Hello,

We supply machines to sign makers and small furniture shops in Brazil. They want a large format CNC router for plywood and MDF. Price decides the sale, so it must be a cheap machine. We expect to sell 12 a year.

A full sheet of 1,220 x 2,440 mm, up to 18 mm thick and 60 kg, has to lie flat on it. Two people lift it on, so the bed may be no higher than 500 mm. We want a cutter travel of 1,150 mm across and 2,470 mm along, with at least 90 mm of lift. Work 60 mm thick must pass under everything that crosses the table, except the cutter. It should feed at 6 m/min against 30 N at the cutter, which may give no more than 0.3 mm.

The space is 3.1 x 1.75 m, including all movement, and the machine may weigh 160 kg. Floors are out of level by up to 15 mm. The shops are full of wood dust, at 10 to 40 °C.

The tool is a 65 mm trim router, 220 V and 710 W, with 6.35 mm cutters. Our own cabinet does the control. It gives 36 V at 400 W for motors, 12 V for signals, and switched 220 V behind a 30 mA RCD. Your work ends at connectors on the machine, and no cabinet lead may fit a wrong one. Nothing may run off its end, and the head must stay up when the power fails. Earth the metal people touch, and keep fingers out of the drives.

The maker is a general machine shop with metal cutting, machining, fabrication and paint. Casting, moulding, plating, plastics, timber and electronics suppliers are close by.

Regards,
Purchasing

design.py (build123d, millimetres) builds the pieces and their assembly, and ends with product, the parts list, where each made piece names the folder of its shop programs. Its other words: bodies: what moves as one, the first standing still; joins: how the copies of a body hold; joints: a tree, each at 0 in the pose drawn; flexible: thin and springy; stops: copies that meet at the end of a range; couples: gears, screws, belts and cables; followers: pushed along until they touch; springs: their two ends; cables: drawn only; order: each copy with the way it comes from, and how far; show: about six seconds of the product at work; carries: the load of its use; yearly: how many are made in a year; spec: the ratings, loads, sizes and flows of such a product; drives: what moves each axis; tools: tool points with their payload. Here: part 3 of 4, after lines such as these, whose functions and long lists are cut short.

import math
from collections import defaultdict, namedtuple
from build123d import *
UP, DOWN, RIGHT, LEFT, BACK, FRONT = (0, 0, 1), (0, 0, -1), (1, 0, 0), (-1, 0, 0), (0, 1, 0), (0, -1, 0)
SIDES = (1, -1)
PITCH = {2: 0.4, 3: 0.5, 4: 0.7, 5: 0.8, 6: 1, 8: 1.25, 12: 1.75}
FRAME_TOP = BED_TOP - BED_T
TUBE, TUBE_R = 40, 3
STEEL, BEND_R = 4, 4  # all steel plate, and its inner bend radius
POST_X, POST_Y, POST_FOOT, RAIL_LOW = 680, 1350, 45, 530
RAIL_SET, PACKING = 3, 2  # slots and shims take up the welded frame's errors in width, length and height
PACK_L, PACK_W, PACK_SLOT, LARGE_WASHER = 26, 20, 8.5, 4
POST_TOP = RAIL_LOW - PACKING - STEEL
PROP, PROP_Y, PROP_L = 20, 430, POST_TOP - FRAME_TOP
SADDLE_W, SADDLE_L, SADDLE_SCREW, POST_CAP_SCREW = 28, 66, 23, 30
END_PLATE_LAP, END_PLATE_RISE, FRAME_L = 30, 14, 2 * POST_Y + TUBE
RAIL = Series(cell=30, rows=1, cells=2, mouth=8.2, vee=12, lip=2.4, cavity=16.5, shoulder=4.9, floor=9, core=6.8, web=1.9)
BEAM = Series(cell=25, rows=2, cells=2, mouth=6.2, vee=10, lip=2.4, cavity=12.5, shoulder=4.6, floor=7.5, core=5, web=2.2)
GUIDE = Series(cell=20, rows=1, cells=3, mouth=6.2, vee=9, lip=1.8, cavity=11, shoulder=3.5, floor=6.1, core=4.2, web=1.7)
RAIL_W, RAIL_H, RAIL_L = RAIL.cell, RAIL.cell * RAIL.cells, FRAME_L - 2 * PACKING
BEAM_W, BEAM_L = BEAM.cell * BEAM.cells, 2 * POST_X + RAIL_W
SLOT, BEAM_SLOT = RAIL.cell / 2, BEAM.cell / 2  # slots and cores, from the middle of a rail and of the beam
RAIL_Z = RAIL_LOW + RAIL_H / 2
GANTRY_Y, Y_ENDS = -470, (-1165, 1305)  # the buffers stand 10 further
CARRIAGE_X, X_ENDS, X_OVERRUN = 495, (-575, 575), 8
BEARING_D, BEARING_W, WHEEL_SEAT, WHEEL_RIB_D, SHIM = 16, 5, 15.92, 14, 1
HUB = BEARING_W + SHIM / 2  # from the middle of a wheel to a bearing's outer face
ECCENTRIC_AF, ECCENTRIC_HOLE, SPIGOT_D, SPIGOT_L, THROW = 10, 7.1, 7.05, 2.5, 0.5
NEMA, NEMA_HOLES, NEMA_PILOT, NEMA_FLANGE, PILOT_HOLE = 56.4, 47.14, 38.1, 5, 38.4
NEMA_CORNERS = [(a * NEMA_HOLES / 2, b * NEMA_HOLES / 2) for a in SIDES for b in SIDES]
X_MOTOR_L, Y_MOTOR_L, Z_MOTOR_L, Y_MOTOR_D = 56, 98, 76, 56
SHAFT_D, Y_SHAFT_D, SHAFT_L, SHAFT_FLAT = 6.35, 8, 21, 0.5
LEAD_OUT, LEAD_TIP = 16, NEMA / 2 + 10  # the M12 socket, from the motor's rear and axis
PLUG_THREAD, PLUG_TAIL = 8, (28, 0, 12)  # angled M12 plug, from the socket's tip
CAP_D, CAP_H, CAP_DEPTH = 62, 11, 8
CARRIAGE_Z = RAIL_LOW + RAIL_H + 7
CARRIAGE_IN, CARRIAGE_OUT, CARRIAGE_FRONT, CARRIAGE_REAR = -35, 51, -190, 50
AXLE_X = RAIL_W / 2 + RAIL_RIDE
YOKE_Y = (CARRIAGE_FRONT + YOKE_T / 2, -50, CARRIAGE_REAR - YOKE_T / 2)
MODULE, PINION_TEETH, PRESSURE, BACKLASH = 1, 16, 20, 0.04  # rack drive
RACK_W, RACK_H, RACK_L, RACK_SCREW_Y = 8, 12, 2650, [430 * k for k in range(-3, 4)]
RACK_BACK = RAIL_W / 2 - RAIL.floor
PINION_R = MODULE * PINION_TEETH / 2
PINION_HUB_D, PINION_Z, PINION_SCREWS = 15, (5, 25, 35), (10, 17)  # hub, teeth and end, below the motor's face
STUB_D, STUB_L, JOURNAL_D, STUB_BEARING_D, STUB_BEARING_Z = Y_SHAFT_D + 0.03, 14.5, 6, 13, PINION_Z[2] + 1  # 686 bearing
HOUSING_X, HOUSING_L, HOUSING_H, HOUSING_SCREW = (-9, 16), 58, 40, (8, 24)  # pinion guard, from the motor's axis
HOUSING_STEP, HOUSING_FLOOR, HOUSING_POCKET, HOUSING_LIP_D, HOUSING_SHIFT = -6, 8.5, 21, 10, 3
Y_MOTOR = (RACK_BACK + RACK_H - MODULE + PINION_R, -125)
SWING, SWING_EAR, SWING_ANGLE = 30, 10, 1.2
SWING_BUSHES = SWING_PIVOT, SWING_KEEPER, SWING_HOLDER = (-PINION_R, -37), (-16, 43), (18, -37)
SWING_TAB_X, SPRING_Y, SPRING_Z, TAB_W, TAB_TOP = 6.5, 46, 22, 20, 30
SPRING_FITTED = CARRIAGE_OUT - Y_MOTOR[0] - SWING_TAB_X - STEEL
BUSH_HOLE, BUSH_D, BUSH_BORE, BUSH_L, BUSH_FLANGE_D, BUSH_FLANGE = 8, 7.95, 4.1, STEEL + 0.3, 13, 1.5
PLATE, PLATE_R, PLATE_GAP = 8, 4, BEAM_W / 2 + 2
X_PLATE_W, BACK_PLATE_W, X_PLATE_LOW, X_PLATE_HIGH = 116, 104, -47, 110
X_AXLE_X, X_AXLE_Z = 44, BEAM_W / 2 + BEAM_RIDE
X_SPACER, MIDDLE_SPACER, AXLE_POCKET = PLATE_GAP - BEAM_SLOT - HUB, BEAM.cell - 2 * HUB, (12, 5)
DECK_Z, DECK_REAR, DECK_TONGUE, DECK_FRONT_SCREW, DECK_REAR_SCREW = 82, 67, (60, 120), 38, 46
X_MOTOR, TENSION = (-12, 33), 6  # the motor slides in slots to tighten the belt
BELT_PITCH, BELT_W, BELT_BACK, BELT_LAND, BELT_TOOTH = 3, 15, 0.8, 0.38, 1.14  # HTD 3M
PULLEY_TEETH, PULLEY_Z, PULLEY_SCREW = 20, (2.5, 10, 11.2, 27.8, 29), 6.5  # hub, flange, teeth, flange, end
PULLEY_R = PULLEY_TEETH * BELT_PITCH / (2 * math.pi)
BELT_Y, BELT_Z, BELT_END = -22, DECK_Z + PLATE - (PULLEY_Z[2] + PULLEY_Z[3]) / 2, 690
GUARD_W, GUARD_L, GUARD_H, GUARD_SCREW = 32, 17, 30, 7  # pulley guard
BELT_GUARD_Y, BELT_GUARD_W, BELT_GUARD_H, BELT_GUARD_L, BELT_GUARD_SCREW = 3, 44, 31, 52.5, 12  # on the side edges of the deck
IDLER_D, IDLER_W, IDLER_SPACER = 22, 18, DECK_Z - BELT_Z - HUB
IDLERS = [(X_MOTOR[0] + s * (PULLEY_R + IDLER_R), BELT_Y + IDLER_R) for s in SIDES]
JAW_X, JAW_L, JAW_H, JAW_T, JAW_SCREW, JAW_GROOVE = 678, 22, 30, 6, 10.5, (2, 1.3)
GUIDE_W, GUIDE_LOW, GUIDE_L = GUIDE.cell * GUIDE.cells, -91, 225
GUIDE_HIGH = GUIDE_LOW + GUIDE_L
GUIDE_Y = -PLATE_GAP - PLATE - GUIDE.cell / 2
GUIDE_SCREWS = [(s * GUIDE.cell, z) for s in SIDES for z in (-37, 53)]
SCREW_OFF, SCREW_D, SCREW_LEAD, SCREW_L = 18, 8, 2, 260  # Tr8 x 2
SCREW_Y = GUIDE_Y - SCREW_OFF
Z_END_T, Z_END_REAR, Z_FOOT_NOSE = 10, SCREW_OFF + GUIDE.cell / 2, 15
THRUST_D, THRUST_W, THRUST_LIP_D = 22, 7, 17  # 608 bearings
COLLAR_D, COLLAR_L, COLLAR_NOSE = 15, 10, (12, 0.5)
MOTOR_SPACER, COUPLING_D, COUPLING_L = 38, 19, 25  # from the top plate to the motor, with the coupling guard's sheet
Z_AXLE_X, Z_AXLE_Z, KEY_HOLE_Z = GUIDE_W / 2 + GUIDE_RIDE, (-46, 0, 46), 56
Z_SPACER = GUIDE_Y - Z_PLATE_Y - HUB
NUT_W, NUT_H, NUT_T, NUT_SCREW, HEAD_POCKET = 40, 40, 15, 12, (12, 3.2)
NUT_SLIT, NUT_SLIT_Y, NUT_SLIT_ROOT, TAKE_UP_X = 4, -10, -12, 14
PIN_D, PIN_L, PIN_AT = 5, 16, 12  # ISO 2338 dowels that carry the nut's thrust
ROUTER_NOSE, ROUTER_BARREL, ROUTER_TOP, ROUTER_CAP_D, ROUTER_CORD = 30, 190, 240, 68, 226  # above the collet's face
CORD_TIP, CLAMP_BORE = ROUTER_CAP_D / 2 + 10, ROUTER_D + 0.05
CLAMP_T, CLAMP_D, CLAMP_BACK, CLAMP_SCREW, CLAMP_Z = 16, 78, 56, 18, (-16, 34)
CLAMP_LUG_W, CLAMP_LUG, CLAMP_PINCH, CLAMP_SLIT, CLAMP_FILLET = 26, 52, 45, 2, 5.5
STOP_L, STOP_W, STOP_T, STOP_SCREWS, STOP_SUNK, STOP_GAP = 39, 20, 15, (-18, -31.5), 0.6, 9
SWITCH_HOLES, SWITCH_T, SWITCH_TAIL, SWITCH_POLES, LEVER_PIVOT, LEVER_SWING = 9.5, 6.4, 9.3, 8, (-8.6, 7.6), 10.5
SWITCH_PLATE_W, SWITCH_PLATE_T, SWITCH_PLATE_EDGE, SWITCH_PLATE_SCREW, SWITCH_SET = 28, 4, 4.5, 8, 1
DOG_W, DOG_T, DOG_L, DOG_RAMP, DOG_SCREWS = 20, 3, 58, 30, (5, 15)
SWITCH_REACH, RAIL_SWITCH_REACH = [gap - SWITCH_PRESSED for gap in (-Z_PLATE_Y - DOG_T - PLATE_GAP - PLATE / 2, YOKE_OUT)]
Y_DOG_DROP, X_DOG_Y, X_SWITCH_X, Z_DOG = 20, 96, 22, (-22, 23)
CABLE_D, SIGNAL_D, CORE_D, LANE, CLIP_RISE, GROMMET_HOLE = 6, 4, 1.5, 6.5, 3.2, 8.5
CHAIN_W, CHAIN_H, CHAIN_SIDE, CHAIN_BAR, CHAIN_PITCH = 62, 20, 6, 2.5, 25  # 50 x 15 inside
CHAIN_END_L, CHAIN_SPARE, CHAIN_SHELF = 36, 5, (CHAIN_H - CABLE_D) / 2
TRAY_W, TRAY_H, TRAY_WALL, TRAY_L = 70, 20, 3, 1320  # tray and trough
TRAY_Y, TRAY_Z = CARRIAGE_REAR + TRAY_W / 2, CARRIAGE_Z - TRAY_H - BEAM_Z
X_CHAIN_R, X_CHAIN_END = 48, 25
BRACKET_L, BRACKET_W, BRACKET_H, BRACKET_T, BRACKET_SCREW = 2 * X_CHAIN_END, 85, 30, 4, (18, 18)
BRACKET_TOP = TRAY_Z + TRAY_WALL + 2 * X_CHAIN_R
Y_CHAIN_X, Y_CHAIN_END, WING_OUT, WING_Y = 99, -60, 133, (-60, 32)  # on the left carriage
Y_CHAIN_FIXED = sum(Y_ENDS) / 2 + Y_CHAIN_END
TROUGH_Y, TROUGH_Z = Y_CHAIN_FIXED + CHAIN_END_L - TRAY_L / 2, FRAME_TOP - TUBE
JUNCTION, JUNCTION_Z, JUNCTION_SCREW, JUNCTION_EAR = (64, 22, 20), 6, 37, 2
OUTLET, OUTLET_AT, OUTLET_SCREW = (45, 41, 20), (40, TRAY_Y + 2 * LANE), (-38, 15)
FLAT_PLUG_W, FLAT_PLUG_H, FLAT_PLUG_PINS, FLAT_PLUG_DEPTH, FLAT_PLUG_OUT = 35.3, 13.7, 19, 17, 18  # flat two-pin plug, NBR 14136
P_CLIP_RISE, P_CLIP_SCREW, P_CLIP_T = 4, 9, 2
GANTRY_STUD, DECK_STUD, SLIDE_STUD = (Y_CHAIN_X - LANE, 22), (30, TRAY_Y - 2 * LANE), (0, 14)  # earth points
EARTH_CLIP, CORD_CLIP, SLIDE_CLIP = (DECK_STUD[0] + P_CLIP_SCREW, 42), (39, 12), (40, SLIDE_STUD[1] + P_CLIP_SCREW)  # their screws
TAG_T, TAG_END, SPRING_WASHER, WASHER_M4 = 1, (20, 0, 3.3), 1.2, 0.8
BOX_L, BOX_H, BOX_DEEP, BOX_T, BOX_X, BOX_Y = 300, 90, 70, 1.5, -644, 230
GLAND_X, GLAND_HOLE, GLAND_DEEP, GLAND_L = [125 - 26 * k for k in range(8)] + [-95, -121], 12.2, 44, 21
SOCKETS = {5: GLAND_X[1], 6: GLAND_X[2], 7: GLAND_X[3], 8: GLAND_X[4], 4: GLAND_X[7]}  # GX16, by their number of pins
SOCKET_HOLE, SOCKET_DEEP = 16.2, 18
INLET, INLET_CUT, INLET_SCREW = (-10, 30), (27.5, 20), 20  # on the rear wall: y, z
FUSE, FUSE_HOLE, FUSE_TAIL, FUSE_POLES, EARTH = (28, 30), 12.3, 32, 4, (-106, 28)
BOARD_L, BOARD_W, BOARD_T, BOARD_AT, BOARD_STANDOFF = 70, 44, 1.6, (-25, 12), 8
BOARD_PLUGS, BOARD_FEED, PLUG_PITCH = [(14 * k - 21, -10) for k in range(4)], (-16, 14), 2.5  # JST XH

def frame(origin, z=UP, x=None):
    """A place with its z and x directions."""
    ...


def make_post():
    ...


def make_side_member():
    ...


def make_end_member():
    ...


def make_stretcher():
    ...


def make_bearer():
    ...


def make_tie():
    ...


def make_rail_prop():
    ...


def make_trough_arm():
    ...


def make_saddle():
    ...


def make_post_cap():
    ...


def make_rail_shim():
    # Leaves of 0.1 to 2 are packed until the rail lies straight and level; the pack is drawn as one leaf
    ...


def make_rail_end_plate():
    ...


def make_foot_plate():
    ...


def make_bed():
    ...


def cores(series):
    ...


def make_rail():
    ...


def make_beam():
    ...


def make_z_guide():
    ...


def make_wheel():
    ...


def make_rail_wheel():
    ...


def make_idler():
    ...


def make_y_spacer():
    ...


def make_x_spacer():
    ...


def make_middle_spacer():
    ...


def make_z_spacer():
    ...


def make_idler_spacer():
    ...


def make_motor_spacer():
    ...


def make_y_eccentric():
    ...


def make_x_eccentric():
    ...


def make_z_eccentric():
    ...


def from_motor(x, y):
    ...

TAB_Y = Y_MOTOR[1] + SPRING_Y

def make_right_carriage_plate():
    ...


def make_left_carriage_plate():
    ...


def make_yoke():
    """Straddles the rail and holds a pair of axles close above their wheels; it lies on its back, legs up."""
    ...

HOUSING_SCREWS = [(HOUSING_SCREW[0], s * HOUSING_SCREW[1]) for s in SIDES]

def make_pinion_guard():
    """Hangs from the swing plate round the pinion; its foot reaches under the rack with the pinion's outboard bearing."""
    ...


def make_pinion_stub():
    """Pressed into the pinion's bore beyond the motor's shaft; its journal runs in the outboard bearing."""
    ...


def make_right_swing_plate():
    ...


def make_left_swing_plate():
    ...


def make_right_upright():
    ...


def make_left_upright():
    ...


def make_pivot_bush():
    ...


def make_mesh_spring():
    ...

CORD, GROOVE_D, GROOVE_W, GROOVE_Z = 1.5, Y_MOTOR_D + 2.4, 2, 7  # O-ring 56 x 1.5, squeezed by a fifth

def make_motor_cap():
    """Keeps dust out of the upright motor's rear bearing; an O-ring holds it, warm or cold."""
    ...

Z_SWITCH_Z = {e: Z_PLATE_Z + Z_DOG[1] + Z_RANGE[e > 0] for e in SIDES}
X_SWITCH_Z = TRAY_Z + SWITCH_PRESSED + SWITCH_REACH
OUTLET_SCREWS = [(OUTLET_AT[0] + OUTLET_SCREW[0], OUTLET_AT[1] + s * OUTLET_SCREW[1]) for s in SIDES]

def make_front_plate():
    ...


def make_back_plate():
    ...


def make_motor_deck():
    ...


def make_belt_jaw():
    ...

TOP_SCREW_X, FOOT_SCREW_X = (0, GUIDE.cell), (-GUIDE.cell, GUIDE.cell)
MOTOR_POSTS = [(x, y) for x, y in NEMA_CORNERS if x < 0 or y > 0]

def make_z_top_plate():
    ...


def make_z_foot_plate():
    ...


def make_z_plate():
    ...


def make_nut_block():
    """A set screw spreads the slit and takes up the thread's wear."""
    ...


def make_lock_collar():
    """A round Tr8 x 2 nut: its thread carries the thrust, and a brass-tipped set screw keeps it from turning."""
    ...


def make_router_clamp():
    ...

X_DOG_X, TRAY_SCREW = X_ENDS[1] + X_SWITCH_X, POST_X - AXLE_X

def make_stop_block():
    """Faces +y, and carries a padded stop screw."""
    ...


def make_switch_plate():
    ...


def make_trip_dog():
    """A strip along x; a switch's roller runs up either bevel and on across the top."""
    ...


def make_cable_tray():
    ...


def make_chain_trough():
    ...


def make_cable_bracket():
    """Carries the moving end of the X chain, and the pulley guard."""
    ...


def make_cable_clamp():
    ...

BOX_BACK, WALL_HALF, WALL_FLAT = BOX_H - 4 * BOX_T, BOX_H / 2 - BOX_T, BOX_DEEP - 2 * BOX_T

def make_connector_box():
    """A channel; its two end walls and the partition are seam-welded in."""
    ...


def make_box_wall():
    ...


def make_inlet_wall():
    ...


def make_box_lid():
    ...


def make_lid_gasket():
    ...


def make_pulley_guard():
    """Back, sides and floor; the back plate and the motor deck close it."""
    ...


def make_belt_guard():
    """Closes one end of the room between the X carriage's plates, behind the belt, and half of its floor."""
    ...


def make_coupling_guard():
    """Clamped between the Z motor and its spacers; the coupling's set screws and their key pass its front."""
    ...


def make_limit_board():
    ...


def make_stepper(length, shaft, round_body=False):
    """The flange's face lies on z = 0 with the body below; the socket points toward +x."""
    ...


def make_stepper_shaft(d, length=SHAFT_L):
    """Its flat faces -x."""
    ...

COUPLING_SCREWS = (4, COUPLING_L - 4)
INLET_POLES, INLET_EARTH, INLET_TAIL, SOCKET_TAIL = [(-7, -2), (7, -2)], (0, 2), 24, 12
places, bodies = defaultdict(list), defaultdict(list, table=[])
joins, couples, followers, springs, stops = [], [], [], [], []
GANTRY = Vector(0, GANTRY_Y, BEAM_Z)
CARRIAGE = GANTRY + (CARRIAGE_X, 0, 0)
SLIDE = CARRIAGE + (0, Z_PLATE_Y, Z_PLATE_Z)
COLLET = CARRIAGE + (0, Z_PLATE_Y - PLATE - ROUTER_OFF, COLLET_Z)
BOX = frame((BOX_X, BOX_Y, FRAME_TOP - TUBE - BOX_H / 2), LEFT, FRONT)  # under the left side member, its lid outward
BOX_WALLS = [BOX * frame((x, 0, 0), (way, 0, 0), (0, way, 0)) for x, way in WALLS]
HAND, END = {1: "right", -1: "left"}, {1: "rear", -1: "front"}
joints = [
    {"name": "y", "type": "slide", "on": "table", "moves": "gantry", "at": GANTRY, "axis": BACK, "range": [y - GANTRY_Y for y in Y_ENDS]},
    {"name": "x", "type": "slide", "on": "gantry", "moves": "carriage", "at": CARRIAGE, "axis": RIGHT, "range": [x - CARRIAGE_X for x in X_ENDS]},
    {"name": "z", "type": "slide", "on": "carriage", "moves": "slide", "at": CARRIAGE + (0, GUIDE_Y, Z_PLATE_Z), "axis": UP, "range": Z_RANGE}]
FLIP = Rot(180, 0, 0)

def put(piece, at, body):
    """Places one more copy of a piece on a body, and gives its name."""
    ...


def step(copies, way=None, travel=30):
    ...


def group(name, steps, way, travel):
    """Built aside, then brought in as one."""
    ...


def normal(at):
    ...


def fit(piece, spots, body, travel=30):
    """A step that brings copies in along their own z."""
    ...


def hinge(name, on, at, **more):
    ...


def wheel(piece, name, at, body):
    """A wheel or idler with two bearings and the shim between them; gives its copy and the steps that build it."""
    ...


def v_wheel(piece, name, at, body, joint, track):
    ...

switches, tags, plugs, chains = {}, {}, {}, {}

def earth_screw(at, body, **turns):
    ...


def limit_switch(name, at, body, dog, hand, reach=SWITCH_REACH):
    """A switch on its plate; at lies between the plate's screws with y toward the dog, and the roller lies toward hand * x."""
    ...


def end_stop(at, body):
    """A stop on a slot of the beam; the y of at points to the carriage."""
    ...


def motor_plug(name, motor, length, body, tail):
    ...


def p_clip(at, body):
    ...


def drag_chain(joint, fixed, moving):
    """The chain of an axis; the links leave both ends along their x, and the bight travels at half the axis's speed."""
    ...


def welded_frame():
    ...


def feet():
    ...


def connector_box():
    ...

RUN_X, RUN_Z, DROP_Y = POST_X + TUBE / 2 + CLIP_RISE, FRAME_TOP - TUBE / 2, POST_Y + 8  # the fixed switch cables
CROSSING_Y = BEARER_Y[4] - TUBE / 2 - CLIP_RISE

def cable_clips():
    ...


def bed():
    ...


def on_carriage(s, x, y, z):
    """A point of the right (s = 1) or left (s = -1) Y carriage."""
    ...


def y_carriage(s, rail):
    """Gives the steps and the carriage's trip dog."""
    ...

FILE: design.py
def side_rail(s):
    """The left rail carries both Y limits, the right one the home switch that squares the gantry."""
    outward, inward = (s, 0, 0), (-s, 0, 0)
    rail = put("Rail", frame((s * POST_X, 0, RAIL_Z), FRONT), "table")
    carriage, dog = y_carriage(s, rail)
    steps = [step(rail),
             step(put("Rack", frame((s * (POST_X + RACK_BACK), 0, RAIL_Z + SLOT), (0, 0, s), outward), "table"), outward),
             fit("Cap screw M4x16", [frame((s * (POST_X - RACK_BACK), y, RAIL_Z + SLOT), inward) for y in RACK_SCREW_Y], "table"),
             *group(f"{HAND[s]} carriage", carriage, FRONT, 1050)]
    seats = (PROP_Y - SADDLE_SCREW, PROP_Y + SADDLE_SCREW, POST_Y - POST_CAP_SCREW)
    for e in SIDES:
        nuts = [put("Hammer nut 8", frame((s * POST_X, e * y, RAIL_LOW + RAIL.lip), DOWN, BACK), "table") for y in seats]
        steps.append(step(nuts[:-1], (0, e, 0), 1000))
        if s < 0 or e < 0:
            at = frame((s * POST_X, Y_ENDS[e > 0] + YOKE_Y[1], RAIL_LOW), DOWN, (0, s, 0))
            steps += [step([put("Hammer nut 8 M4", at * Pos(k * SWITCH_PLATE_SCREW, 0, -RAIL.lip), "table") for k in SIDES], (0, e, 0), 200),
                      *limit_switch(f"{HAND[s]} {END[e]} switch", at, "table", dog, s * e, RAIL_SWITCH_REACH)]
        steps.append(step(nuts[-1], (0, e, 0), 60))
    bolts = [frame((s * POST_X, e * y, POST_TOP), DOWN, inward) for e in SIDES for y in seats]
    ends = {e: [frame((s * POST_X, e * RAIL_L / 2, RAIL_Z + k * SLOT), (0, e, 0), inward) for k in SIDES] for e in SIDES}
    steps = [*group(f"{HAND[s]} rail", steps, UP, 120),
             step([put("Rail shim", at, "table") for at in (*[at * Pos(0, 0, -STEEL - PACKING) for at in bolts], *ends[1], *ends[-1])], outward, 40),
             fit("Washer M5", bolts, "table", 15), fit("Hex bolt M5x14", [at * Pos(0, 0, SHIM) for at in bolts], "table", 20)]
    for e in SIDES:
        buffer = frame((s * POST_X, e * FRAME_L / 2, CARRIAGE_Z), (0, -e, 0))
        steps += [fit("Washer M8", [at * Pos(0, 0, PACKING + STEEL) for at in ends[e]], "table"),
                  fit("Button screw M8x25", [at * Pos(0, 0, PACKING + STEEL + LARGE_WASHER) for at in ends[e]], "table"),
                  fit("Stop screw", buffer, "table"), fit("Lock nut M4", buffer * FLIP * Pos(0, 0, STEEL), "table")]
    return steps


def y_drive(s):
    swing, rotor, outward = f"{HAND[s]} swing", f"{HAND[s]} rotor", (s, 0, 0)
    face = on_carriage(s, *Y_MOTOR, 2 * STEEL)
    to_gap = (math.pi * MODULE / 2 - face.Y % (math.pi * MODULE)) / PINION_R
    motor, shaft = frame(face, DOWN, BACK), frame(face, DOWN, (-s * math.cos(to_gap), math.sin(to_gap), 0))
    plate = put(f"{HAND[s].capitalize()} swing plate", Pos(face - (0, 0, STEEL)), swing)
    stator, pinion = put("Y motor", motor, swing), put("Pinion", shaft, rotor)
    crown = motor * Pos(0, 0, CAP_DEPTH - CAP_H - Y_MOTOR_L)
    cap, ring = put("Motor cap", crown, swing), put("O-ring", crown * Pos(0, 0, GROOVE_Z), swing)
    rack = f"Rack-{SIDES.index(s) + 1}"
    guard = put("Pinion guard", frame(face - (0, 0, STEEL + HOUSING_H), UP, outward), swing)
    journal = shaft * Pos(0, 0, STUB_BEARING_Z)
    stub, bearing = put("Pinion stub", journal, rotor), [put("686 outer ring", journal, swing), put("686 inner ring", journal, rotor)]
    joins.extend([*pair, "press"] for pair in ((ring, stator), (ring, cap), (stub, pinion), (bearing[0], guard)))
    hinge(swing, "gantry", frame(on_carriage(s, *from_motor(*SWING_PIVOT), 1.5 * STEEL), (0, 0, -s)), range=[0, SWING_ANGLE])  # ends on the keeper bush
    hinge(rotor, swing, shaft)
    couples.append({"follows": rotor, "drive": "y", "ratio": -s * math.degrees(1 / PINION_R), "between": [pinion, rack]})
    drive = [
        step([stator, put("Y motor shaft", shaft, rotor)]),
        *group(f"{HAND[s]} pinion", [step(pinion), step(stub, DOWN)], DOWN, 40),
        fit("Set screw M4x4", [shaft * frame((SHAFT_FLAT - Y_SHAFT_D / 2 - 4, 0, z), LEFT) for z in PINION_SCREWS], rotor),
        *group(f"{HAND[s]} guard", [step(guard), step(bearing, UP, 45), step(plate, UP),
                                    fit("Countersunk screw M4x16", [Pos(face + (s * x, y, 0)) for x, y in HOUSING_SCREWS], swing)], DOWN, 70),
        fit("Spring washer M4", [Pos(face + (*p, NEMA_FLANGE)) for p in NEMA_CORNERS], swing, 110),
        fit("Cap screw M4x10", [Pos(face + (*p, NEMA_FLANGE + SPRING_WASHER)) for p in NEMA_CORNERS], swing, 110),
        *group(f"{HAND[s]} cap", [step(cap), step(ring, DOWN, 10)], UP, 30)]
    steps = [{"group": f"{HAND[s]} drive", "steps": drive}, {"put": [f"@{HAND[s]} drive"], "path": [(s * HOUSING_SHIFT, 0, 0), (0, 0, 70)]}]
    bushes = [on_carriage(s, *from_motor(*p), STEEL + BUSH_L + BUSH_FLANGE) for p in SWING_BUSHES]
    seat = on_carriage(s, CARRIAGE_OUT + BEND_R, TAB_Y, SPRING_Z)
    spring = put("Mesh spring", frame(seat, (-s, 0, 0)), "gantry")
    springs.append({"copy": spring, "from": ["gantry", seat], "to": [swing, seat - (s * SPRING_FITTED, 0, 0)]})
    stops.append({"joint": swing, "at": 0, "between": [pinion, rack]})
    return steps + [step([put("Pivot bush", frame(p, DOWN), "gantry") for p in bushes], UP, 15),
                    fit("Button screw M4x10", [Pos(p) for p in bushes], "gantry", 15), step(spring, UP, 20),
                    fit("Cap screw M4x25", frame(seat + (s * STEEL, 0, 0), outward), "gantry"),
                    motor_plug(HAND[s], motor, Y_MOTOR_L, swing, outward)]


def z_slide():
    """Gives the steps and the slide's trip dog."""
    plate, nut = put("Z plate", frame(SLIDE - (0, PLATE, 0), BACK, LEFT), "slide"), put("Nut block", frame(SLIDE, BACK, LEFT), "slide")
    pins = [put("Dowel", frame(SLIDE + (s * NUT_SCREW, -PLATE, PIN_AT), BACK), "slide") for s in SIDES]
    joins.extend([pin, other, "press"] for pin in pins for other in (plate, nut))
    strip = frame(SLIDE + (Z_DOG[0], 0, Z_DOG[1]), BACK, LEFT)
    dog = put("Trip dog", strip, "slide")
    steps = [step(plate), step(pins, BACK),
             *earth_screw(frame(SLIDE + (SLIDE_STUD[0], -PLATE, SLIDE_STUD[1]), FRONT), "slide", slide=0),
             *p_clip(frame(SLIDE + (SLIDE_CLIP[0], -PLATE, SLIDE_CLIP[1]), FRONT), "slide"),
             step([put("Router clamp", Pos(COLLET.X, COLLET.Y, SLIDE.Z + z - CLAMP_T / 2), "slide") for z in CLAMP_Z], FRONT),
             fit("Countersunk screw M5x20", [frame(SLIDE + (s * CLAMP_SCREW, 0, z), BACK) for s in SIDES for z in CLAMP_Z], "slide"),
             step(nut, BACK),
             fit("Button screw M5x20", [frame(SLIDE + (s * NUT_SCREW, NUT_T - HEAD_POCKET[1], 0), BACK) for s in SIDES], "slide"),
             fit("Set screw M4x12", frame(SLIDE + (-TAKE_UP_X, NUT_T / 2, -NUT_H / 2), DOWN), "slide", 50),
             step(dog, BACK), fit("Button screw M4x8", [strip * Pos(x, 0, DOG_T) for x in DOG_SCREWS], "slide")]
    axles = [(-Z_AXLE_X, z, "Z spacer", 0) for z in Z_AXLE_Z] + [(Z_AXLE_X, z, "Z eccentric", THROW) for z in Z_AXLE_Z]
    for k, (x, z, sleeve, throw) in enumerate(axles):
        seat = frame(SLIDE + (x, Z_SPACER, z), FRONT, UP)
        axle = seat * Pos(throw, 0, -HUB)
        steps += [step(put(sleeve, seat, "slide"), BACK),
                  *v_wheel("Wheel", f"z wheel {k + 1}", axle, "slide", "z", "Z guide-1"),
                  fit("Button screw M5x50", axle * FLIP * Pos(0, 0, HUB), "slide", 50),
                  fit("Washer M5", axle * Pos(0, 0, HUB + Z_SPACER + PLATE), "slide", 12),
                  fit("Lock nut M5", axle * Pos(0, 0, HUB + Z_SPACER + PLATE + SHIM), "slide", 12)]
    return steps, dog


def z_end(piece, e, screws):
    """An end plate with its bearing, and the collar that takes the screw's thrust; the plate is the slide's hard stop."""
    at = frame(CARRIAGE + (0, SCREW_Y, (GUIDE_HIGH if e > 0 else GUIDE_LOW) + e * Z_END_T), (0, 0, -e), (e, 0, 0))
    plate, seat = put(piece, at, "carriage"), at * Pos(0, 0, Z_END_T - THRUST_W)
    rings = [put("608 outer ring", seat, "carriage"), put("608 inner ring", seat, "z rotor")]
    joins.append([rings[0], plate, "press"])
    collar = at * Pos(0, 0, Z_END_T + COLLAR_L) * FLIP
    return [fit("Lock collar", collar, "z rotor", 60),
            *group(piece.lower(), [step(plate), step(rings, normal(at))], (0, 0, e), 50),
            fit("Button screw M5x20", [at * Pos(x, -SCREW_OFF, 0) * FLIP for x in screws], "carriage"),
            fit("Brass-tipped set screw M3x3", collar * frame((0, -SCREW_D / 2 - 3, COLLAR_L / 2), FRONT), "z rotor")]  # sunk: the Z plate passes over it


Z_MOTOR = CARRIAGE + (0, SCREW_Y, GUIDE_HIGH + Z_END_T + MOTOR_SPACER)
Z_SWITCH = {1: "upper z switch", -1: "lower z switch"}


def z_axis():
    screw = frame(CARRIAGE + (0, SCREW_Y, GUIDE_LOW - Z_END_T))
    motor = frame(Z_MOTOR, DOWN, BACK)
    coupling = frame(screw.position + (0, 0, SCREW_L + 1 - COUPLING_L / 2), UP, BACK)
    posts = [Pos(Z_MOTOR + (x, -y, 0)) for x, y in MOTOR_POSTS]
    fixings = [frame(CARRIAGE + (x, -PLATE_GAP, z), BACK, UP) for x, z in GUIDE_SCREWS]
    slide, dog = z_slide()
    upper, lower = [limit_switch(Z_SWITCH[e], frame(CARRIAGE + (-X_PLATE_W / 2, -PLATE_GAP - PLATE / 2, Z_SWITCH_Z[e]), LEFT, DOWN), "carriage", dog, -e)
                    for e in SIDES]
    hinge("z rotor", "carriage", frame(Z_MOTOR))
    couples.append({"follows": "z rotor", "drive": "z", "ratio": -360 / SCREW_LEAD, "between": ["Lead screw-1", "Nut block-1"]})
    return [step(put("Z guide", frame(CARRIAGE + (0, GUIDE_Y, GUIDE_LOW + GUIDE_L / 2), UP, BACK), "carriage")),
            step([put("Hammer nut 6", at * Pos(0, 0, -PLATE - GUIDE.lip), "carriage") for at in fixings], UP, 200),
            step(put("Front plate", frame(CARRIAGE - (0, PLATE_GAP, 0), FRONT), "carriage"), BACK),
            fit("Washer M5", fixings, "carriage"), fit("Button screw M5x14", [at * Pos(0, 0, SHIM) for at in fixings], "carriage")], [
            *group("z slide", slide, UP, 220), *upper, *lower,
            fit("Lead screw", screw, "z rotor", 260),
            *z_end("Z foot plate", -1, FOOT_SCREW_X), *z_end("Z top plate", 1, TOP_SCREW_X),
            fit("Coupling", coupling, "z rotor"),
            fit("Motor spacer", [at * Pos(0, 0, -MOTOR_SPACER) for at in posts], "carriage", 50),
            step(put("Coupling guard", frame(Z_MOTOR, DOWN), "carriage"), UP, 50),
            step([put("Z motor", motor, "carriage"), put("Z motor shaft", motor, "z rotor")], UP),
            fit("Cap screw M5x50", [at * Pos(0, 0, NEMA_FLANGE) for at in posts], "carriage", 130),
            *[fit("Set screw M4x4", coupling * frame((-r - 4, 0, z), LEFT), "z rotor")
              for r, z in zip((SCREW_D / 2, SHAFT_D / 2 - SHAFT_FLAT), COUPLING_SCREWS)],
            motor_plug("z", motor, Z_MOTOR_L, "carriage", DOWN)]


X_MOTOR_FACE = CARRIAGE + (*X_MOTOR, DECK_Z + PLATE)


def x_drive():
    motor = frame(X_MOTOR_FACE, DOWN)
    hinge("x rotor", "carriage", motor)
    corners = [Pos(X_MOTOR_FACE + (*p, 0)) for p in NEMA_CORNERS]
    steps = [step([put("X motor", motor, "carriage"), put("X motor shaft", motor, "x rotor")]),
             fit("Pulley", motor, "x rotor"),
             fit("Set screw M3x3", motor * frame((SHAFT_FLAT - SHAFT_D / 2 - 3, 0, PULLEY_SCREW), LEFT), "x rotor"),
             step(put("Motor deck", Pos(CARRIAGE + (0, 0, DECK_Z)), "carriage"), DOWN, 40),
             fit("Cap screw M5x20", [at * Pos(0, 0, NEMA_FLANGE) for at in corners], "carriage", 80),
             fit("Washer M5", [at * FLIP * Pos(0, 0, PLATE) for at in corners], "carriage"),
             fit("Lock nut M5", [at * FLIP * Pos(0, 0, PLATE + SHIM) for at in corners], "carriage")]
    for k, centre in enumerate(IDLERS):
        axle, name = Pos(CARRIAGE + (*centre, BELT_Z)), f"idler {k + 1}"
        rim, building = wheel("Idler", name, axle, "carriage")
        couples.append({"follows": name, "drive": "x", "between": [rim, "Belt-1"], "friction": True})
        steps += [step(put("Idler spacer", axle * Pos(0, 0, HUB), "carriage"), DOWN), *building,
                  fit("Button screw M5x35", axle * FLIP * Pos(0, 0, HUB), "carriage", 45),
                  fit("Washer M5", axle * Pos(0, 0, HUB + IDLER_SPACER + PLATE), "carriage"),
                  fit("Lock nut M5", axle * Pos(0, 0, HUB + IDLER_SPACER + PLATE + SHIM), "carriage")]
    couples.append({"follows": "x rotor", "drive": "x", "ratio": -math.degrees(1 / PULLEY_R), "between": ["Pulley-1", "Belt loop-1"]})
    return steps

def x_carriage(dogs):
    steps, z_drive = z_axis()
    axles = [(s * X_AXLE_X, e * X_AXLE_Z, *(("X spacer", 0) if e > 0 else ("X eccentric", THROW))) for e in SIDES for s in SIDES]
    nuts = []
    for k, (x, z, sleeve, throw) in enumerate(axles):  # each carries a wheel in both rows of slots
        seat = frame(CARRIAGE + (x, 0, z), FRONT)
        axle, head = [seat * Pos(throw, 0, y) for y in (0, PLATE_GAP + PLATE - AXLE_POCKET[1])]
        nuts.append(axle * FLIP * Pos(0, 0, PLATE_GAP + PLATE))
        steps += [step(put(sleeve, seat * Pos(0, 0, BEAM_SLOT + HUB), "carriage"), BACK),
                  fit("Washer M5", head, "carriage"), fit("Cap screw M5x75", head * Pos(0, 0, SHIM), "carriage", 85),
                  *v_wheel("Rail wheel", f"front x wheel {k + 1}", axle * Pos(0, 0, BEAM_SLOT), "carriage", "x", "Beam-1"),
                  fit("Middle spacer", axle * FLIP * Pos(0, 0, -MIDDLE_SPACER / 2), "carriage", 60),
                  *v_wheel("Rail wheel", f"rear x wheel {k + 1}", axle * Pos(0, 0, -BEAM_SLOT), "carriage", "x", "Beam-1"),
                  fit(sleeve, seat * FLIP * Pos(0, 0, BEAM_SLOT + HUB), "carriage", 40)]
    back, deck = CARRIAGE + (0, PLATE_GAP + PLATE, 0), CARRIAGE + (0, 0, DECK_Z + PLATE)
    guard = Pos(back + (X_MOTOR[0], 0, BRACKET_TOP))
    right, left = [limit_switch(f"{HAND[s]} x switch", frame(back + (s * X_SWITCH_X, 0, X_SWITCH_Z), BACK), "carriage", dogs[s], -s) for s in SIDES]
    return [*steps, step(put("Back plate", frame(back, FRONT), "carriage"), BACK),
            fit("Washer M5", nuts, "carriage"), fit("Lock nut M5", [at * Pos(0, 0, SHIM) for at in nuts], "carriage"),
            *right, *left, step(put("Cable bracket", frame(back + (0, 0, BRACKET_TOP), DOWN, LEFT), "carriage"), BACK),
            fit("Button screw M5x12", [frame(back + (s * BRACKET_SCREW[0], BRACKET_T, BRACKET_TOP - BRACKET_SCREW[1]), BACK) for s in SIDES], "carriage", 90),
            step(put("Pulley guard", guard * frame((0, GUARD_L, 0), FRONT), "carriage"), UP, 40),
            fit("Button screw M4x8", [guard * Pos(s * GUARD_SCREW, GUARD_SCREW, BOX_T) for s in SIDES], "carriage", 40),
            *group("x drive", x_drive(), UP, 80),
            fit("Countersunk screw M4x16", [Pos(back + (s * DECK_REAR_SCREW, -PLATE / 2, DECK_Z + PLATE)) for s in SIDES], "carriage"),
            fit("Countersunk screw M4x16", [frame(deck + (s * DECK_FRONT_SCREW, -PLATE_GAP - PLATE, -PLATE / 2), FRONT) for s in SIDES], "carriage", 40),
            *earth_screw(Pos(deck + DECK_STUD), "carriage", carriage_in=180, carriage_out=270),
            *p_clip(frame(deck + EARTH_CLIP, UP, FRONT), "carriage"), *p_clip(frame(deck + CORD_CLIP, UP, BACK), "carriage"),
            fit("Router outlet", Pos(deck + OUTLET_AT), "carriage"),
            fit("Cap screw M4x25", [Pos(deck + (*p, OUTLET[2])) for p in OUTLET_SCREWS], "carriage"),
            motor_plug("x", frame(X_MOTOR_FACE, DOWN), X_MOTOR_L, "carriage", BACK),
            *z_drive]


def cable_tray():
    """Gives the steps and the two X trip dogs."""
    steps, dogs = [step(put("Cable tray", Pos(GANTRY + (0, TRAY_Y, TRAY_Z)), "gantry"))], {}
    for s in SIDES:
        at = frame(GANTRY + (s * X_DOG_X, X_DOG_Y, TRAY_Z - DOG_T), UP, FRONT)
        dogs[s] = put("Trip dog", at, "gantry")
        steps += [step(dogs[s], DOWN), fit("Countersunk screw M4x16", [at * Pos(x, 0, DOG_T + TRAY_WALL) for x in DOG_SCREWS], "gantry"),
                  fit("Lock nut M4", [at * Pos(x, 0, 0) * FLIP for x in DOG_SCREWS], "gantry")]
    return [*group("tray", steps, BACK, 100),
            fit("Button screw M4x8", [frame(on_carriage(s, -AXLE_X, CARRIAGE_REAR + TRAY_WALL, -TRAY_H / 2), BACK) for s in SIDES], "gantry")], dogs


def belt_guards():
    """They slide in from both sides under the idlers, once the belt is threaded."""
    steps = []
    for s in SIDES:
        at = frame(CARRIAGE + (s * (BACK_PLATE_W / 2 + BOX_T), BELT_GUARD_Y, DECK_Z + PLATE / 2), (-s, 0, 0), (0, -s, 0))
        steps += [step(put("Belt guard", at, "carriage"), (s, 0, 0), 60),
                  fit("Button screw M4x8", [at * Pos(e * BELT_GUARD_SCREW, 0, 0) * FLIP for e in SIDES], "carriage")]
    return steps


def gantry():
    tray, dogs = cable_tray()
    steps = [step(put("Beam", frame(GANTRY, RIGHT), "gantry")), *group("x carriage", x_carriage(dogs), RIGHT, 300)]
    seats = {s: [frame(on_carriage(s, -AXLE_X, e * BEAM_SLOT, 0), DOWN) for e in SIDES] for s in SIDES}
    for s in SIDES:
        at = frame(GANTRY + (s * (X_ENDS[1] + X_OVERRUN + BACK_PLATE_W / 2 + STOP_GAP), BEAM_W / 2, BEAM_SLOT), BACK, (0, 0, -s))
        steps += [*end_stop(at, "gantry"),
                  step([put("Hammer nut 6", seat * Pos(0, 0, -STEEL - BEAM.lip), "gantry") for seat in seats[s]], (s, 0, 0), 60)]
    ends = [frame(GANTRY + (s * BEAM_L / 2, 0, 0), (s, 0, 0)) for s in SIDES]
    jaws = [frame(GANTRY + (s * JAW_X, BELT_Y - BELT_LAND - JAW_T, BELT_Z), BACK) for s in SIDES]
    junction = frame(CARRIAGE + (0, PLATE_GAP + PLATE, JUNCTION_Z), BACK)
    joins.extend(["Belt-1", f"Belt jaw-{k}", "clamp"] for k in (1, 2))
    # One open belt, drawn as a straight run on the gantry and a bight on the carriage; it does not run on between the idlers
    belt = [put("Belt", Pos(GANTRY + (0, BELT_Y, BELT_Z - BELT_W / 2)), "gantry"), put("Belt loop", Pos(CARRIAGE + (0, 0, BELT_Z - BELT_W / 2)), "carriage")]
    return [{"group": "beam", "steps": steps}, {"put": ["@beam"], "path": [(0, 0, 10), (0, -70, 0), (0, 0, 250)]},  # in under the belt tabs
            *[fit("Button screw M6x20", [at * Pos(*core, STEEL) for core in cores(BEAM)], "gantry") for at in ends],
            fit("Button screw M5x10", seats[1] + seats[-1], "gantry", 100),
            *[fit("Grommet", at, "gantry", 15) for at in ends], *tray,
            {"put": belt, "in_place": "threaded"},
            step([put("Belt jaw", at, "gantry") for at in jaws], FRONT, 20),
            fit("Button screw M4x12", [at * FLIP * Pos(0, e * JAW_SCREW, 0) for at in jaws for e in SIDES], "gantry", 20),
            *earth_screw(Pos(on_carriage(-1, *GANTRY_STUD, STEEL)), "gantry", gantry_in=270, gantry_out=90),
            *drag_chain(joints[0], frame((-POST_X - Y_CHAIN_X, Y_CHAIN_FIXED, TROUGH_Z + TRAY_WALL), UP, FRONT),
                        frame(on_carriage(-1, Y_CHAIN_X, Y_CHAIN_END, STEEL), UP, FRONT)),
            *drag_chain(joints[1], Pos(GANTRY + (X_CHAIN_END, TRAY_Y, TRAY_Z + TRAY_WALL)), Pos(CARRIAGE + (X_CHAIN_END, TRAY_Y, BRACKET_TOP))),
            fit("Junction box", junction, "carriage"),
            fit("Button screw M4x8", [junction * Pos(s * JUNCTION_SCREW, 0, JUNCTION_EAR) for s in SIDES], "carriage"),
            *belt_guards()]


def router():
    at = Pos(COLLET)
    hinge("spindle", "slide", at * Pos(0, 0, ROUTER_NOSE + 20) * FLIP)
    joins.extend([["Router barrel-1", "Router clamp-1", "clamp"], ["Router barrel-1", "Router clamp-2", "clamp"]])
    joins.append(["Cutter-1", "Router spindle-1", "clamp"])  # the router's nut draws its slit collet shut; nut and collet are one with the spindle
    joins.append(["Router plug-1", "Router outlet-1", "press"])  # the outlet's contacts grip the pins
    return [step([*[put(piece, at, "slide") for piece in ("Router barrel", "Router top", "Router lock")], put("Router spindle", at, "spindle")], UP, 400),
            fit("Cap screw M5x25", [frame((COLLET.X + CLAMP_LUG_W / 2, COLLET.Y - CLAMP_PINCH, SLIDE.Z + z), RIGHT) for z in CLAMP_Z], "slide"),
            step(put("Cutter", at, "spindle"), DOWN, 28),
            step(put("Router plug", places["Router outlet"][0], "carriage"), RIGHT, 40)]


# Screws and set screws that go into metal with neither lock nut nor spring washer take a medium thread locker
order = [*welded_frame(), *feet(), *connector_box(), *cable_clips(), *bed(), *side_rail(1), *side_rail(-1), *gantry(), *y_drive(1), *y_drive(-1), *router()]


# ================================================================ Cables
Lane = namedtuple("Lane", "gland y x")  # a cable's gland, and its lanes in the Y and X chains
LEFT_Y, RIGHT_Y, PE, LIMITS, Z_FEED, X_FEED, MAINS = [Lane(gland, 3 - k, k - 4) for k, gland in enumerate((0, 1, 8, 7, 2, 3, 9))]
FORK = (16, -8, 6)  # where the cores leave the sheath, from a switch's terminals
SWEEP = 4 * CABLE_D  # radius of fixed bends
GLAND_Z, DECK_TOP = FRAME_TOP - TUBE - BOX_H - GLAND_L, DECK_Z + PLATE
RISER_X, RISER_Z = X_CHAIN_END - CHAIN_END_L, BRACKET_TOP + CHAIN_H / 2  # where the cables leave the X chain


def cable(d, *runs, finish="grey plastic"):
    return {"d": d, "finish": finish, "through": [point for run in runs for point in run]}


def route(body, at, *points):
    """Points and directions, given from a place on a body."""
    at = at if isinstance(at, Location) else Pos(at)
    return [[body, (at * Pos(p)).position, (at * Pos(way)).position - at.position] for p, way in points]


def backwards(run):
    return [[body, p, -way] for body, p, way in run[::-1]]


def gland(k):
    """Down and out of the connector box."""
    return route("table", BOX, *[((GLAND_X[k], y - BOX_H / 2, GLAND_DEEP), FRONT) for y in (SOCKET_TAIL, -GLAND_L)])


def from_socket(pins):
    return route("table", BOX, ((SOCKETS[pins], SOCKET_TAIL - WALL_HALF, SOCKET_DEEP), BACK))


def from_board(plug):
    return route("table", BOX * Pos(*BOARD_AT, BOARD_STANDOFF + BOARD_T), ((*plug, 0), UP))


def from_tag(name):
    return route(*tags[name], (TAG_END, RIGHT))


def in_chain(axis, lane):
    """Through the clamps at both ends."""
    fixed, bight, moving, radius = chains[axis]
    y = lane * LANE
    end = [((x, y, CHAIN_H / 2), RIGHT) for x in (-CHAIN_END_L, 0)]
    return [*route(*fixed, *end), *route(*bight, ((0, y, -radius), RIGHT), ((radius, y, 0), UP), ((0, y, radius), LEFT)), *backwards(route(*moving, *end))]


def chain_runs(axis):
    # The straight runs of a chain change their length; their links are drawn as bands
    fixed, bight, moving, radius = chains[axis]
    strands = [(s * (CHAIN_W - CHAIN_SIDE) / 2, k * (CHAIN_H - CHAIN_SIDE) / 2) for s in SIDES for k in (-1, 0, 1)]
    return [cable(CHAIN_SIDE, route(*end, ((0, y, CHAIN_H / 2 + z), RIGHT)), route(*bight, ((0, y, level + z), RIGHT)), finish="black plastic")
            for end, level in ((fixed, -radius), (moving, radius)) for y, z in strands]


def to_gantry(lane):
    """From its gland in a drip loop, each lane below the last, and through the Y chain."""
    start, chain = gland(lane.gland), in_chain("y", lane.y)
    low = GLAND_Z - 30 + 8 * lane.y
    a, b = [Vector(p.X, p.Y, low) for p in (start[-1][1], chain[0][1] + (0, SWEEP, 0))]
    way, under = (b - a).normalized(), Vector(0, 0, -SWEEP)
    return [*start, *route("table", Vector(), (a, DOWN), (a + way * SWEEP + under, way), (b - way * SWEEP + under, way), (b, UP),
                           (chain[0][1] + (0, SWEEP, -SWEEP), UP)), *chain]


def along_tray(lane):
    """From the wing over the left rail, down into the tray and through the X chain."""
    corner = on_carriage(-1, Y_CHAIN_X - lane.y * LANE, TRAY_Y + lane.x * LANE, STEEL + CHAIN_H / 2)
    floor = GANTRY + (0, TRAY_Y + lane.x * LANE, TRAY_Z + TRAY_WALL + CABLE_D / 2)
    return [*route("gantry", corner, ((0, -SWEEP, 0), BACK), ((SWEEP, 0, 0), RIGHT), ((-TRAY_L / 2 - corner.X, 0, 0), RIGHT)),
            *route("gantry", floor, ((80 - TRAY_L / 2, 0, 0), RIGHT), ((RISER_X - 60, 0, 0), RIGHT)), *in_chain("x", lane.x)]


def from_x_chain(lane, *points):
    return route("carriage", CARRIAGE + (RISER_X, TRAY_Y + lane.x * LANE, RISER_Z), *points)


def riser(lane, z):
    """Up behind the X carriage, and to the right at the height z."""
    rise = z - RISER_Z
    r = min(rise / 2, SWEEP)
    return from_x_chain(lane, *[((-r, 0, h), UP) for h in sorted({r, rise - r})], ((0, 0, rise), RIGHT))


def motor_cable(name, pins, lane, *runs):
    """From its socket in a bow to its gland, and on to the motor's plug."""
    across = Vector(GLAND_X[lane.gland] - SOCKETS[pins], 0, GLAND_DEEP - SOCKET_DEEP)
    crown = Vector(SOCKETS[pins], SOCKET_TAIL - WALL_HALF + across.length / 2, SOCKET_DEEP) + across / 2
    return cable(CABLE_D, from_socket(pins), route("table", BOX, (crown, across)), to_gantry(lane), *runs, route(*plugs[name], (PLUG_TAIL, LEFT)))


def earth(start, *runs, to, d=CABLE_D):
    return cable(d, start, *runs, backwards(from_tag(to)), finish="green plastic")


def switch_lead(name, side, *runs):
    """A lead that arrives beside a switch, and its two cores."""
    fork = route(*switches[name], ((side * FORK[0], *FORK[1:]), (-side, 0, 0)))
    return [cable(SIGNAL_D, *runs, fork), *[cable(CORE_D, fork, route(*switches[name], ((s * SWITCH_POLES, 0, 0), BACK))) for s in SIDES]]


def y_switch_lead(s, e, plug, x, y, *crossing):
    """From a gland round the box's rear end, up at x and y, along the side member and up the post."""
    k, low = LIMITS.gland - plug, GLAND_Z - 10 - 6 * plug
    start, turn = gland(k)[-1][1], Vector(x, y, low)
    aside = Vector(start.X + 12 * s, start.Y + 20, low)
    way = (turn - aside).normalized()
    return switch_lead(f"{HAND[s]} {END[e]} switch", s * e, from_board(BOARD_PLUGS[plug]), gland(k),
                       route("table", Vector(), (aside, way), (turn - way * 20, way), (turn + (0, 0, 20), UP),
                             ((x, y, RUN_Z - SWEEP), UP), *(crossing or [((x, y + e * SWEEP, RUN_Z), (0, e, 0))])),
                       route("table", Vector(s * RUN_X, e * DROP_Y, RUN_Z), ((0, -e * SWEEP, 0), (0, e, 0)), ((0, 0, SWEEP), UP), ((0, 0, 65), UP),
                             ((0, -30 * e, 95), (0, -e, 0))))


def z_switch_lead(e):
    """Over the beam, round the back plate and into the left end of the junction box."""
    shift, entry = 3 * e, PLATE_GAP + PLATE + JUNCTION[2] - 5
    return switch_lead(Z_SWITCH[e], e, route("carriage", CARRIAGE, ((-JUNCTION[0] / 2, entry, JUNCTION_Z - shift), LEFT), ((-45, entry, JUNCTION_Z - shift), LEFT),
                                             ((-62 - shift, entry + shift, 22), UP), ((-64 - shift, 30, 44 + shift), FRONT), ((-71, -21, 44 + shift), FRONT)))


def mains_core(finish, *points, to=()):
    return cable(2, route("table", BOX_WALLS[-1], *points), to, finish=finish)


# Supplies, all from the control cabinet, whose stop button drops the contactor ahead of the drivers and the router:
#   36 V 11 A   four step drivers of 4 A; GX16 sockets (5 A) of 5, 6, 7 and 8 pins for left Y, right Y, Z and X, so that no plug fits another
#               4 x 0.5 mm2 screened chain cable to an M12 plug (4 A) on each motor; pin 5 takes the screen to the cabinet's earth bar
#               the drivers are set to 3 A for right and left Y, 2.8 A for X and 1.5 A for Z
#   12 V 0.1 A  controller inputs; GX16 socket of 4 pins to the limit board; 0.25 mm2 cable to six limit switches in one closed loop,
#               of which those of X and Z meet in the junction box, and to the right home switch; the home lead's plug has a number of pins
#               of its own, so that it cannot take a limit switch's place in the loop
#   220 V 4 A   relay outlet behind a 30 mA RCD; C14 inlet (10 A) and 5 A fuse; 2 x 0.75 mm2 chain cable to the outlet on the carriage,
#               which takes the double-insulated router's own plug
#   earth       4 mm2 from the inlet to a stud on the frame, and on through chains, clamps and clips to gantry, carriage and slide,
#               which the acetal wheels insulate
# The steppers run open loop, with no brakes or encoders; the Z screw locks itself.
# Cables that run side by side are strapped into one loom, and the switches' terminals are sleeved; straps and sleeves are left out
X_PLUG_Z, CLIP_Z, OUTLET_Z = DECK_TOP + X_MOTOR_L - LEAD_OUT, DECK_TOP + P_CLIP_RISE, DECK_TOP + OUTLET[2] / 2
NEUTRAL, LIVE, GROUND = [(INLET[0] + x, INLET[1] + y, INLET_TAIL) for x, y in (*INLET_POLES, INLET_EARTH)]
cables = [
    motor_cable("left", 5, LEFT_Y, route("gantry", on_carriage(-1, Y_CHAIN_X - LEFT_Y.y * LANE, Y_CHAIN_END + CHAIN_END_L, STEEL + CHAIN_H / 2),
                                         ((0, 19, 19), UP), ((0, 19, 52), UP), ((0, -5, 76), FRONT), ((0, -SWEEP, 76), FRONT))),
    motor_cable("right", 6, RIGHT_Y, route("gantry", Vector(), (on_carriage(-1, Y_CHAIN_X - RIGHT_Y.y * LANE - SWEEP, 0, STEEL + CHAIN_H / 2), (2, 0, 1))),
                route("gantry", GANTRY, *[((s * (BEAM_L / 2 + 2 * STEEL), 0, 0), RIGHT) for s in (-1, 1)]),
                route("gantry", on_carriage(1, 0, 0, 0), ((58, -14, 42), (5, -4, 4)), ((76, -50, 78), (0, -4, 3)))),
    motor_cable("z", 7, Z_FEED, along_tray(Z_FEED), riser(Z_FEED, X_PLUG_Z + 8), route("carriage", CARRIAGE, ((18, 58, 158), (0, -3, 1)), ((8, 14, 174), (-1, -3, 2)))),
    motor_cable("x", 8, X_FEED, along_tray(X_FEED), riser(X_FEED, X_PLUG_Z), from_x_chain(X_FEED, ((20, 0, X_PLUG_Z - RISER_Z), RIGHT))),
    # limit switches on the carriage
    cable(CABLE_D, from_board(BOARD_PLUGS[0]), to_gantry(LIMITS), along_tray(LIMITS),
          from_x_chain(LIMITS, ((-8, 0, 0), LEFT), ((-32, 0, -SWEEP), DOWN), ((-8, 0, JUNCTION_Z - RISER_Z), RIGHT)),
          route("carriage", CARRIAGE, ((4, PLATE_GAP + PLATE + JUNCTION[2], JUNCTION_Z), FRONT))),
    *z_switch_lead(1), *z_switch_lead(-1),
    *[cable(CORE_D, route(*switches[f"{HAND[s]} x switch"], ((e * SWITCH_POLES, 0, 0), FRONT)),
            route("carriage", CARRIAGE + (s * X_SWITCH_X, PLATE_GAP + PLATE + 14, JUNCTION_Z - JUNCTION[1] / 2), ((2 * e, 0, 0), UP)))
      for s in SIDES for e in SIDES],
    # limit and home switches on the rails
    *y_switch_lead(-1, -1, 1, -RUN_X, BOX_Y + BOX_L / 2 + 15), *y_switch_lead(-1, 1, 2, -RUN_X, BOX_Y + BOX_L / 2 + 25),
    *y_switch_lead(1, -1, 3, -620, CROSSING_Y, ((SWEEP - 620, CROSSING_Y, RUN_Z), RIGHT), ((580, CROSSING_Y, RUN_Z), RIGHT),
                   ((POST_X - 25, CROSSING_Y - 5, RUN_Z - 26), RIGHT), ((RUN_X + 4, CROSSING_Y - 50, RUN_Z - 26), FRONT), ((RUN_X, CROSSING_Y - 115, RUN_Z), FRONT)),
    cable(SIGNAL_D, from_socket(4), route("table", BOX, ((SOCKETS[4] - 4, 10, 38), (1, 3, 0))), backwards(from_board(BOARD_FEED))),
    # router: the live core passes the fuse
    mains_core("brown plastic", (LIVE, UP), ((10, FUSE[1], 42), RIGHT), ((FUSE[0] - FUSE_POLES, FUSE[1], FUSE_TAIL), DOWN)),
    mains_core("brown plastic", ((FUSE[0] + FUSE_POLES, FUSE[1], FUSE_TAIL), UP), ((FUSE[0] - 10, GLAND_DEEP, 44), LEFT), to=gland(MAINS.gland)[:1]),
    mains_core("blue plastic", (NEUTRAL, UP), ((NEUTRAL[0], 37, 33), BACK), to=gland(MAINS.gland)[:1]),
    cable(CABLE_D, to_gantry(MAINS), along_tray(MAINS), riser(MAINS, OUTLET_Z),
          route("carriage", CARRIAGE + (*OUTLET_AT, OUTLET_Z), ((-OUTLET[0], 0, 0), RIGHT)), finish="black rubber"),
    cable(CABLE_D, route("carriage", CARRIAGE + (*OUTLET_AT, OUTLET_Z), ((FLAT_PLUG_OUT, 0, 0), RIGHT), ((FLAT_PLUG_OUT + 20, -20, 0), FRONT)),
          route("carriage", CARRIAGE + (CORD_CLIP[0] + P_CLIP_SCREW, CORD_CLIP[1], CLIP_Z), ((0, 6, 0), FRONT), ((0, -6, 0), FRONT), ((8, -44, 28), (1, -3, 5))),
          route("slide", COLLET + (CORD_TIP, 0, ROUTER_CORD), ((26, 16, 20), (0, -2, -3)), ((0, 0, 0), LEFT)), finish="black rubber"),
    # earth
    earth(route("table", BOX_WALLS[-1], (GROUND, UP), ((GROUND[0], 19, 37), FRONT), ((GROUND[0], 6, 24), DOWN), ((5, 5, 10), RIGHT)), to="inlet", d=SIGNAL_D),
    earth(from_tag("frame"), to_gantry(PE), to="gantry_in"),
    earth(from_tag("gantry_out"), along_tray(PE)[1:], riser(PE, CLIP_Z + 4), to="carriage_in"),
    earth(from_tag("carriage_out"), route("carriage", CARRIAGE + (DECK_STUD[0], 0, CLIP_Z), ((0, EARTH_CLIP[1], 0), FRONT), ((0, 4, 0), FRONT), ((2, -22, 22), (0, -2, 3))),
          route("slide", SLIDE + (SLIDE_CLIP[0], -PLATE - P_CLIP_RISE, SLIDE_STUD[1]), ((0, 26, 150), (1, -6, 0)), ((8, 0, 124), (1, 0, -6)), ((26, 0, 20), DOWN),
                ((6, 0, 0), LEFT), ((-6, 0, 0), LEFT)), to="slide"),
    *chain_runs("y"), *chain_runs("x")]


# ================================================================ Product
MILD, ALLOY, EXTRUDED, ACETAL = "mild steel S235", "aluminium 6061-T6", "aluminium 6063-T6", "acetal (POM)"
STAINLESS, BRASS, SHEET = "stainless steel 303", "brass C360", "steel DC01"
FRAME_PAINT, CARRIAGE_PAINT, BLACK = "#2c2e34 paint", "#3c3f4a paint", "#1c1c1f anodised"
X_STEPPER = "hybrid stepper motor NEMA 23, 56 long, D shaft 6.35, 1.2 N m, 36 V 2.8 A, M12 socket"
Y_STEPPER = "hybrid stepper motor NEMA 23, round body, 98 long, D shaft 8 x 21, 2.5 N m, 36 V 3 A, M12 socket"
Z_STEPPER = "hybrid stepper motor NEMA 23, 76 long, D shaft 6.35, 1.9 N m, detent torque at least 20 N mm, 36 V 2.8 A, M12 socket"
ROUTER = "trim router motor 65 mm, 220 V 710 W, 30000 rpm, double insulated, with switch and 6.35 collet"
BELT = "timing belt HTD 3M, 15 wide, open, polyurethane with steel cords"
SWITCH = "roller-lever microswitch KW12, 250 V 5 A"
X_CHAIN = "drag chain 15 x 50, R48, 0.75 m, opening links, with end brackets"
Y_CHAIN = "drag chain 15 x 50, R100, 1.6 m, opening links, with end brackets"


def copies(name, piece):
    return [at * piece for at in places[name]]


def made(folder, material, finish):
    return {"folder": folder, "material": material, "finish": finish}


def thread(d, start, end, male=False, pitch=None):
    return {"male": male, "d": d, "pitch": pitch or PITCH[d], "from": start, "to": end}


def unit(name, material, finish, grams, *threads):
    return {"bought": name, "material": material, "finish": finish, "grams": grams, "threads": threads}


def stepper(name, length, grams):
    return unit(name, "laminated steel", "black paint", grams, thread(12, *[(LEAD_TIP - x, 0, LEAD_OUT - length) for x in (PLUG_THREAD, 0)], True, 1))


if __name__ == "__main__":
    assembly = Compound(children=[
        *copies("Post", make_post()),  # Post
        *copies("Side member", make_side_member()),  # Side member
        *copies("End member", make_end_member()),  # End member
        *copies("Stretcher", make_stretcher()),  # Stretcher
        *copies("Bearer", make_bearer()),  # Bearer
        *copies("Tie", make_tie()),  # Tie
        *copies("Rail prop", make_rail_prop()),  # Rail prop
        *copies("Saddle", make_saddle()),  # Saddle
        *copies("Post cap", make_post_cap()),  # Post cap
        *copies("Rail shim", make_rail_shim()),  # Rail shim
        *copies("Rail end plate", make_rail_end_plate()),  # Rail end plate
        *copies("Foot plate", make_foot_plate()),  # Foot plate
        *copies("Trough arm", make_trough_arm()),  # Trough arm
        *copies("Chain trough", make_chain_trough()),  # Chain trough
        *copies("Bed", make_bed()),  # Bed
        *copies("Rail", make_rail()),  # Rail
        *copies("Beam", make_beam()),  # Beam
        *copies("Z guide", make_z_guide()),  # Z guide
        *copies("Wheel", make_wheel()),  # Wheel
        *copies("Rail wheel", make_rail_wheel()),  # Rail wheel
        *copies("Idler", make_idler()),  # Idler
        *copies("Y spacer", make_y_spacer()),  # Y spacer
        *copies("X spacer", make_x_spacer()),  # X spacer
        *copies("Middle spacer", make_middle_spacer()),  # Middle spacer
        *copies("Z spacer", make_z_spacer()),  # Z spacer
        *copies("Idler spacer", make_idler_spacer()),  # Idler spacer
        *copies("Motor spacer", make_motor_spacer()),  # Motor spacer
        *copies("Y eccentric", make_y_eccentric()),  # Y eccentric
        *copies("X eccentric", make_x_eccentric()),  # X eccentric
        *copies("Z eccentric", make_z_eccentric()),  # Z eccentric
        *copies("Right carriage plate", make_right_carriage_plate()),  # Right carriage plate
        *copies("Left carriage plate", make_left_carriage_plate()),  # Left carriage plate
        *copies("Right swing plate", make_right_swing_plate()),  # Right swing plate
        *copies("Left swing plate", make_left_swing_plate()),  # Left swing plate
        *copies("Right upright", make_right_upright()),  # Right upright
        *copies("Left upright", make_left_upright()),  # Left upright
        *copies("Yoke", make_yoke()),  # Yoke
        *copies("Pinion guard", make_pinion_guard()),  # Pinion guard
        *copies("Pinion stub", make_pinion_stub()),  # Pinion stub
        *copies("Pulley guard", make_pulley_guard()),  # Pulley guard
        *copies("Belt guard", make_belt_guard()),  # Belt guard
        *copies("Coupling guard", make_coupling_guard()),  # Coupling guard
        *copies("Pivot bush", make_pivot_bush()),  # Pivot bush
        *copies("Mesh spring", make_mesh_spring()),  # Mesh spring
        *copies("Motor cap", make_motor_cap()),  # Motor cap
        *copies("Front plate", make_front_plate()),  # Front plate
        *copies("Back plate", make_back_plate()),  # Back plate
        *copies("Motor deck", make_motor_deck()),  # Motor deck
        *copies("Belt jaw", make_belt_jaw()),  # Belt jaw
        *copies("Z top plate", make_z_top_plate()),  # Z top plate
        *copies("Z foot plate", make_z_foot_plate()),  # Z foot plate
        *copies("Z plate", make_z_plate()),  # Z plate
        *copies("Nut block", make_nut_block()),  # Nut block
        *copies("Lock collar", make_lock_collar()),  # Lock collar
        *copies("Router clamp", make_router_clamp()),  # Router clamp
        *copies("Stop block", make_stop_block()),  # Stop block
        *copies("Switch plate", make_switch_plate()),  # Switch plate
        *copies("Trip dog", make_trip_dog()),  # Trip dog
        *copies("Cable tray", make_cable_tray()),  # Cable tray
        *copies("Cable bracket", make_cable_bracket()),  # Cable bracket
        *copies("Cable clamp", make_cable_clamp()),  # Cable clamp
        *copies("Connector box", make_connector_box()),  # Connector box
        *copies("Box wall", make_box_wall()),  # Box wall
        *copies("Inlet wall", make_inlet_wall()),  # Inlet wall
        *copies("Box lid", make_box_lid()),  # Box lid
        *copies("Lid gasket", make_lid_gasket()),  # Lid gasket
        *copies("Limit board", make_limit_board()),  # Limit board
        *copies("Y motor", make_stepper(Y_MOTOR_L, Y_SHAFT_D, round_body=True)),  # Y motor
        *copies("Y motor shaft", make_stepper_shaft(Y_SHAFT_D)),  # Y motor shaft
        *copies("X motor", make_stepper(X_MOTOR_L, SHAFT_D)),  # X motor
        *copies("X motor shaft", make_stepper_shaft(SHAFT_D)),  # X motor shaft
        *copies("Z motor", make_stepper(Z_MOTOR_L, SHAFT_D)),  # Z motor
        *copies("Z motor shaft", make_stepper_shaft(SHAFT_D)),  # Z motor shaft
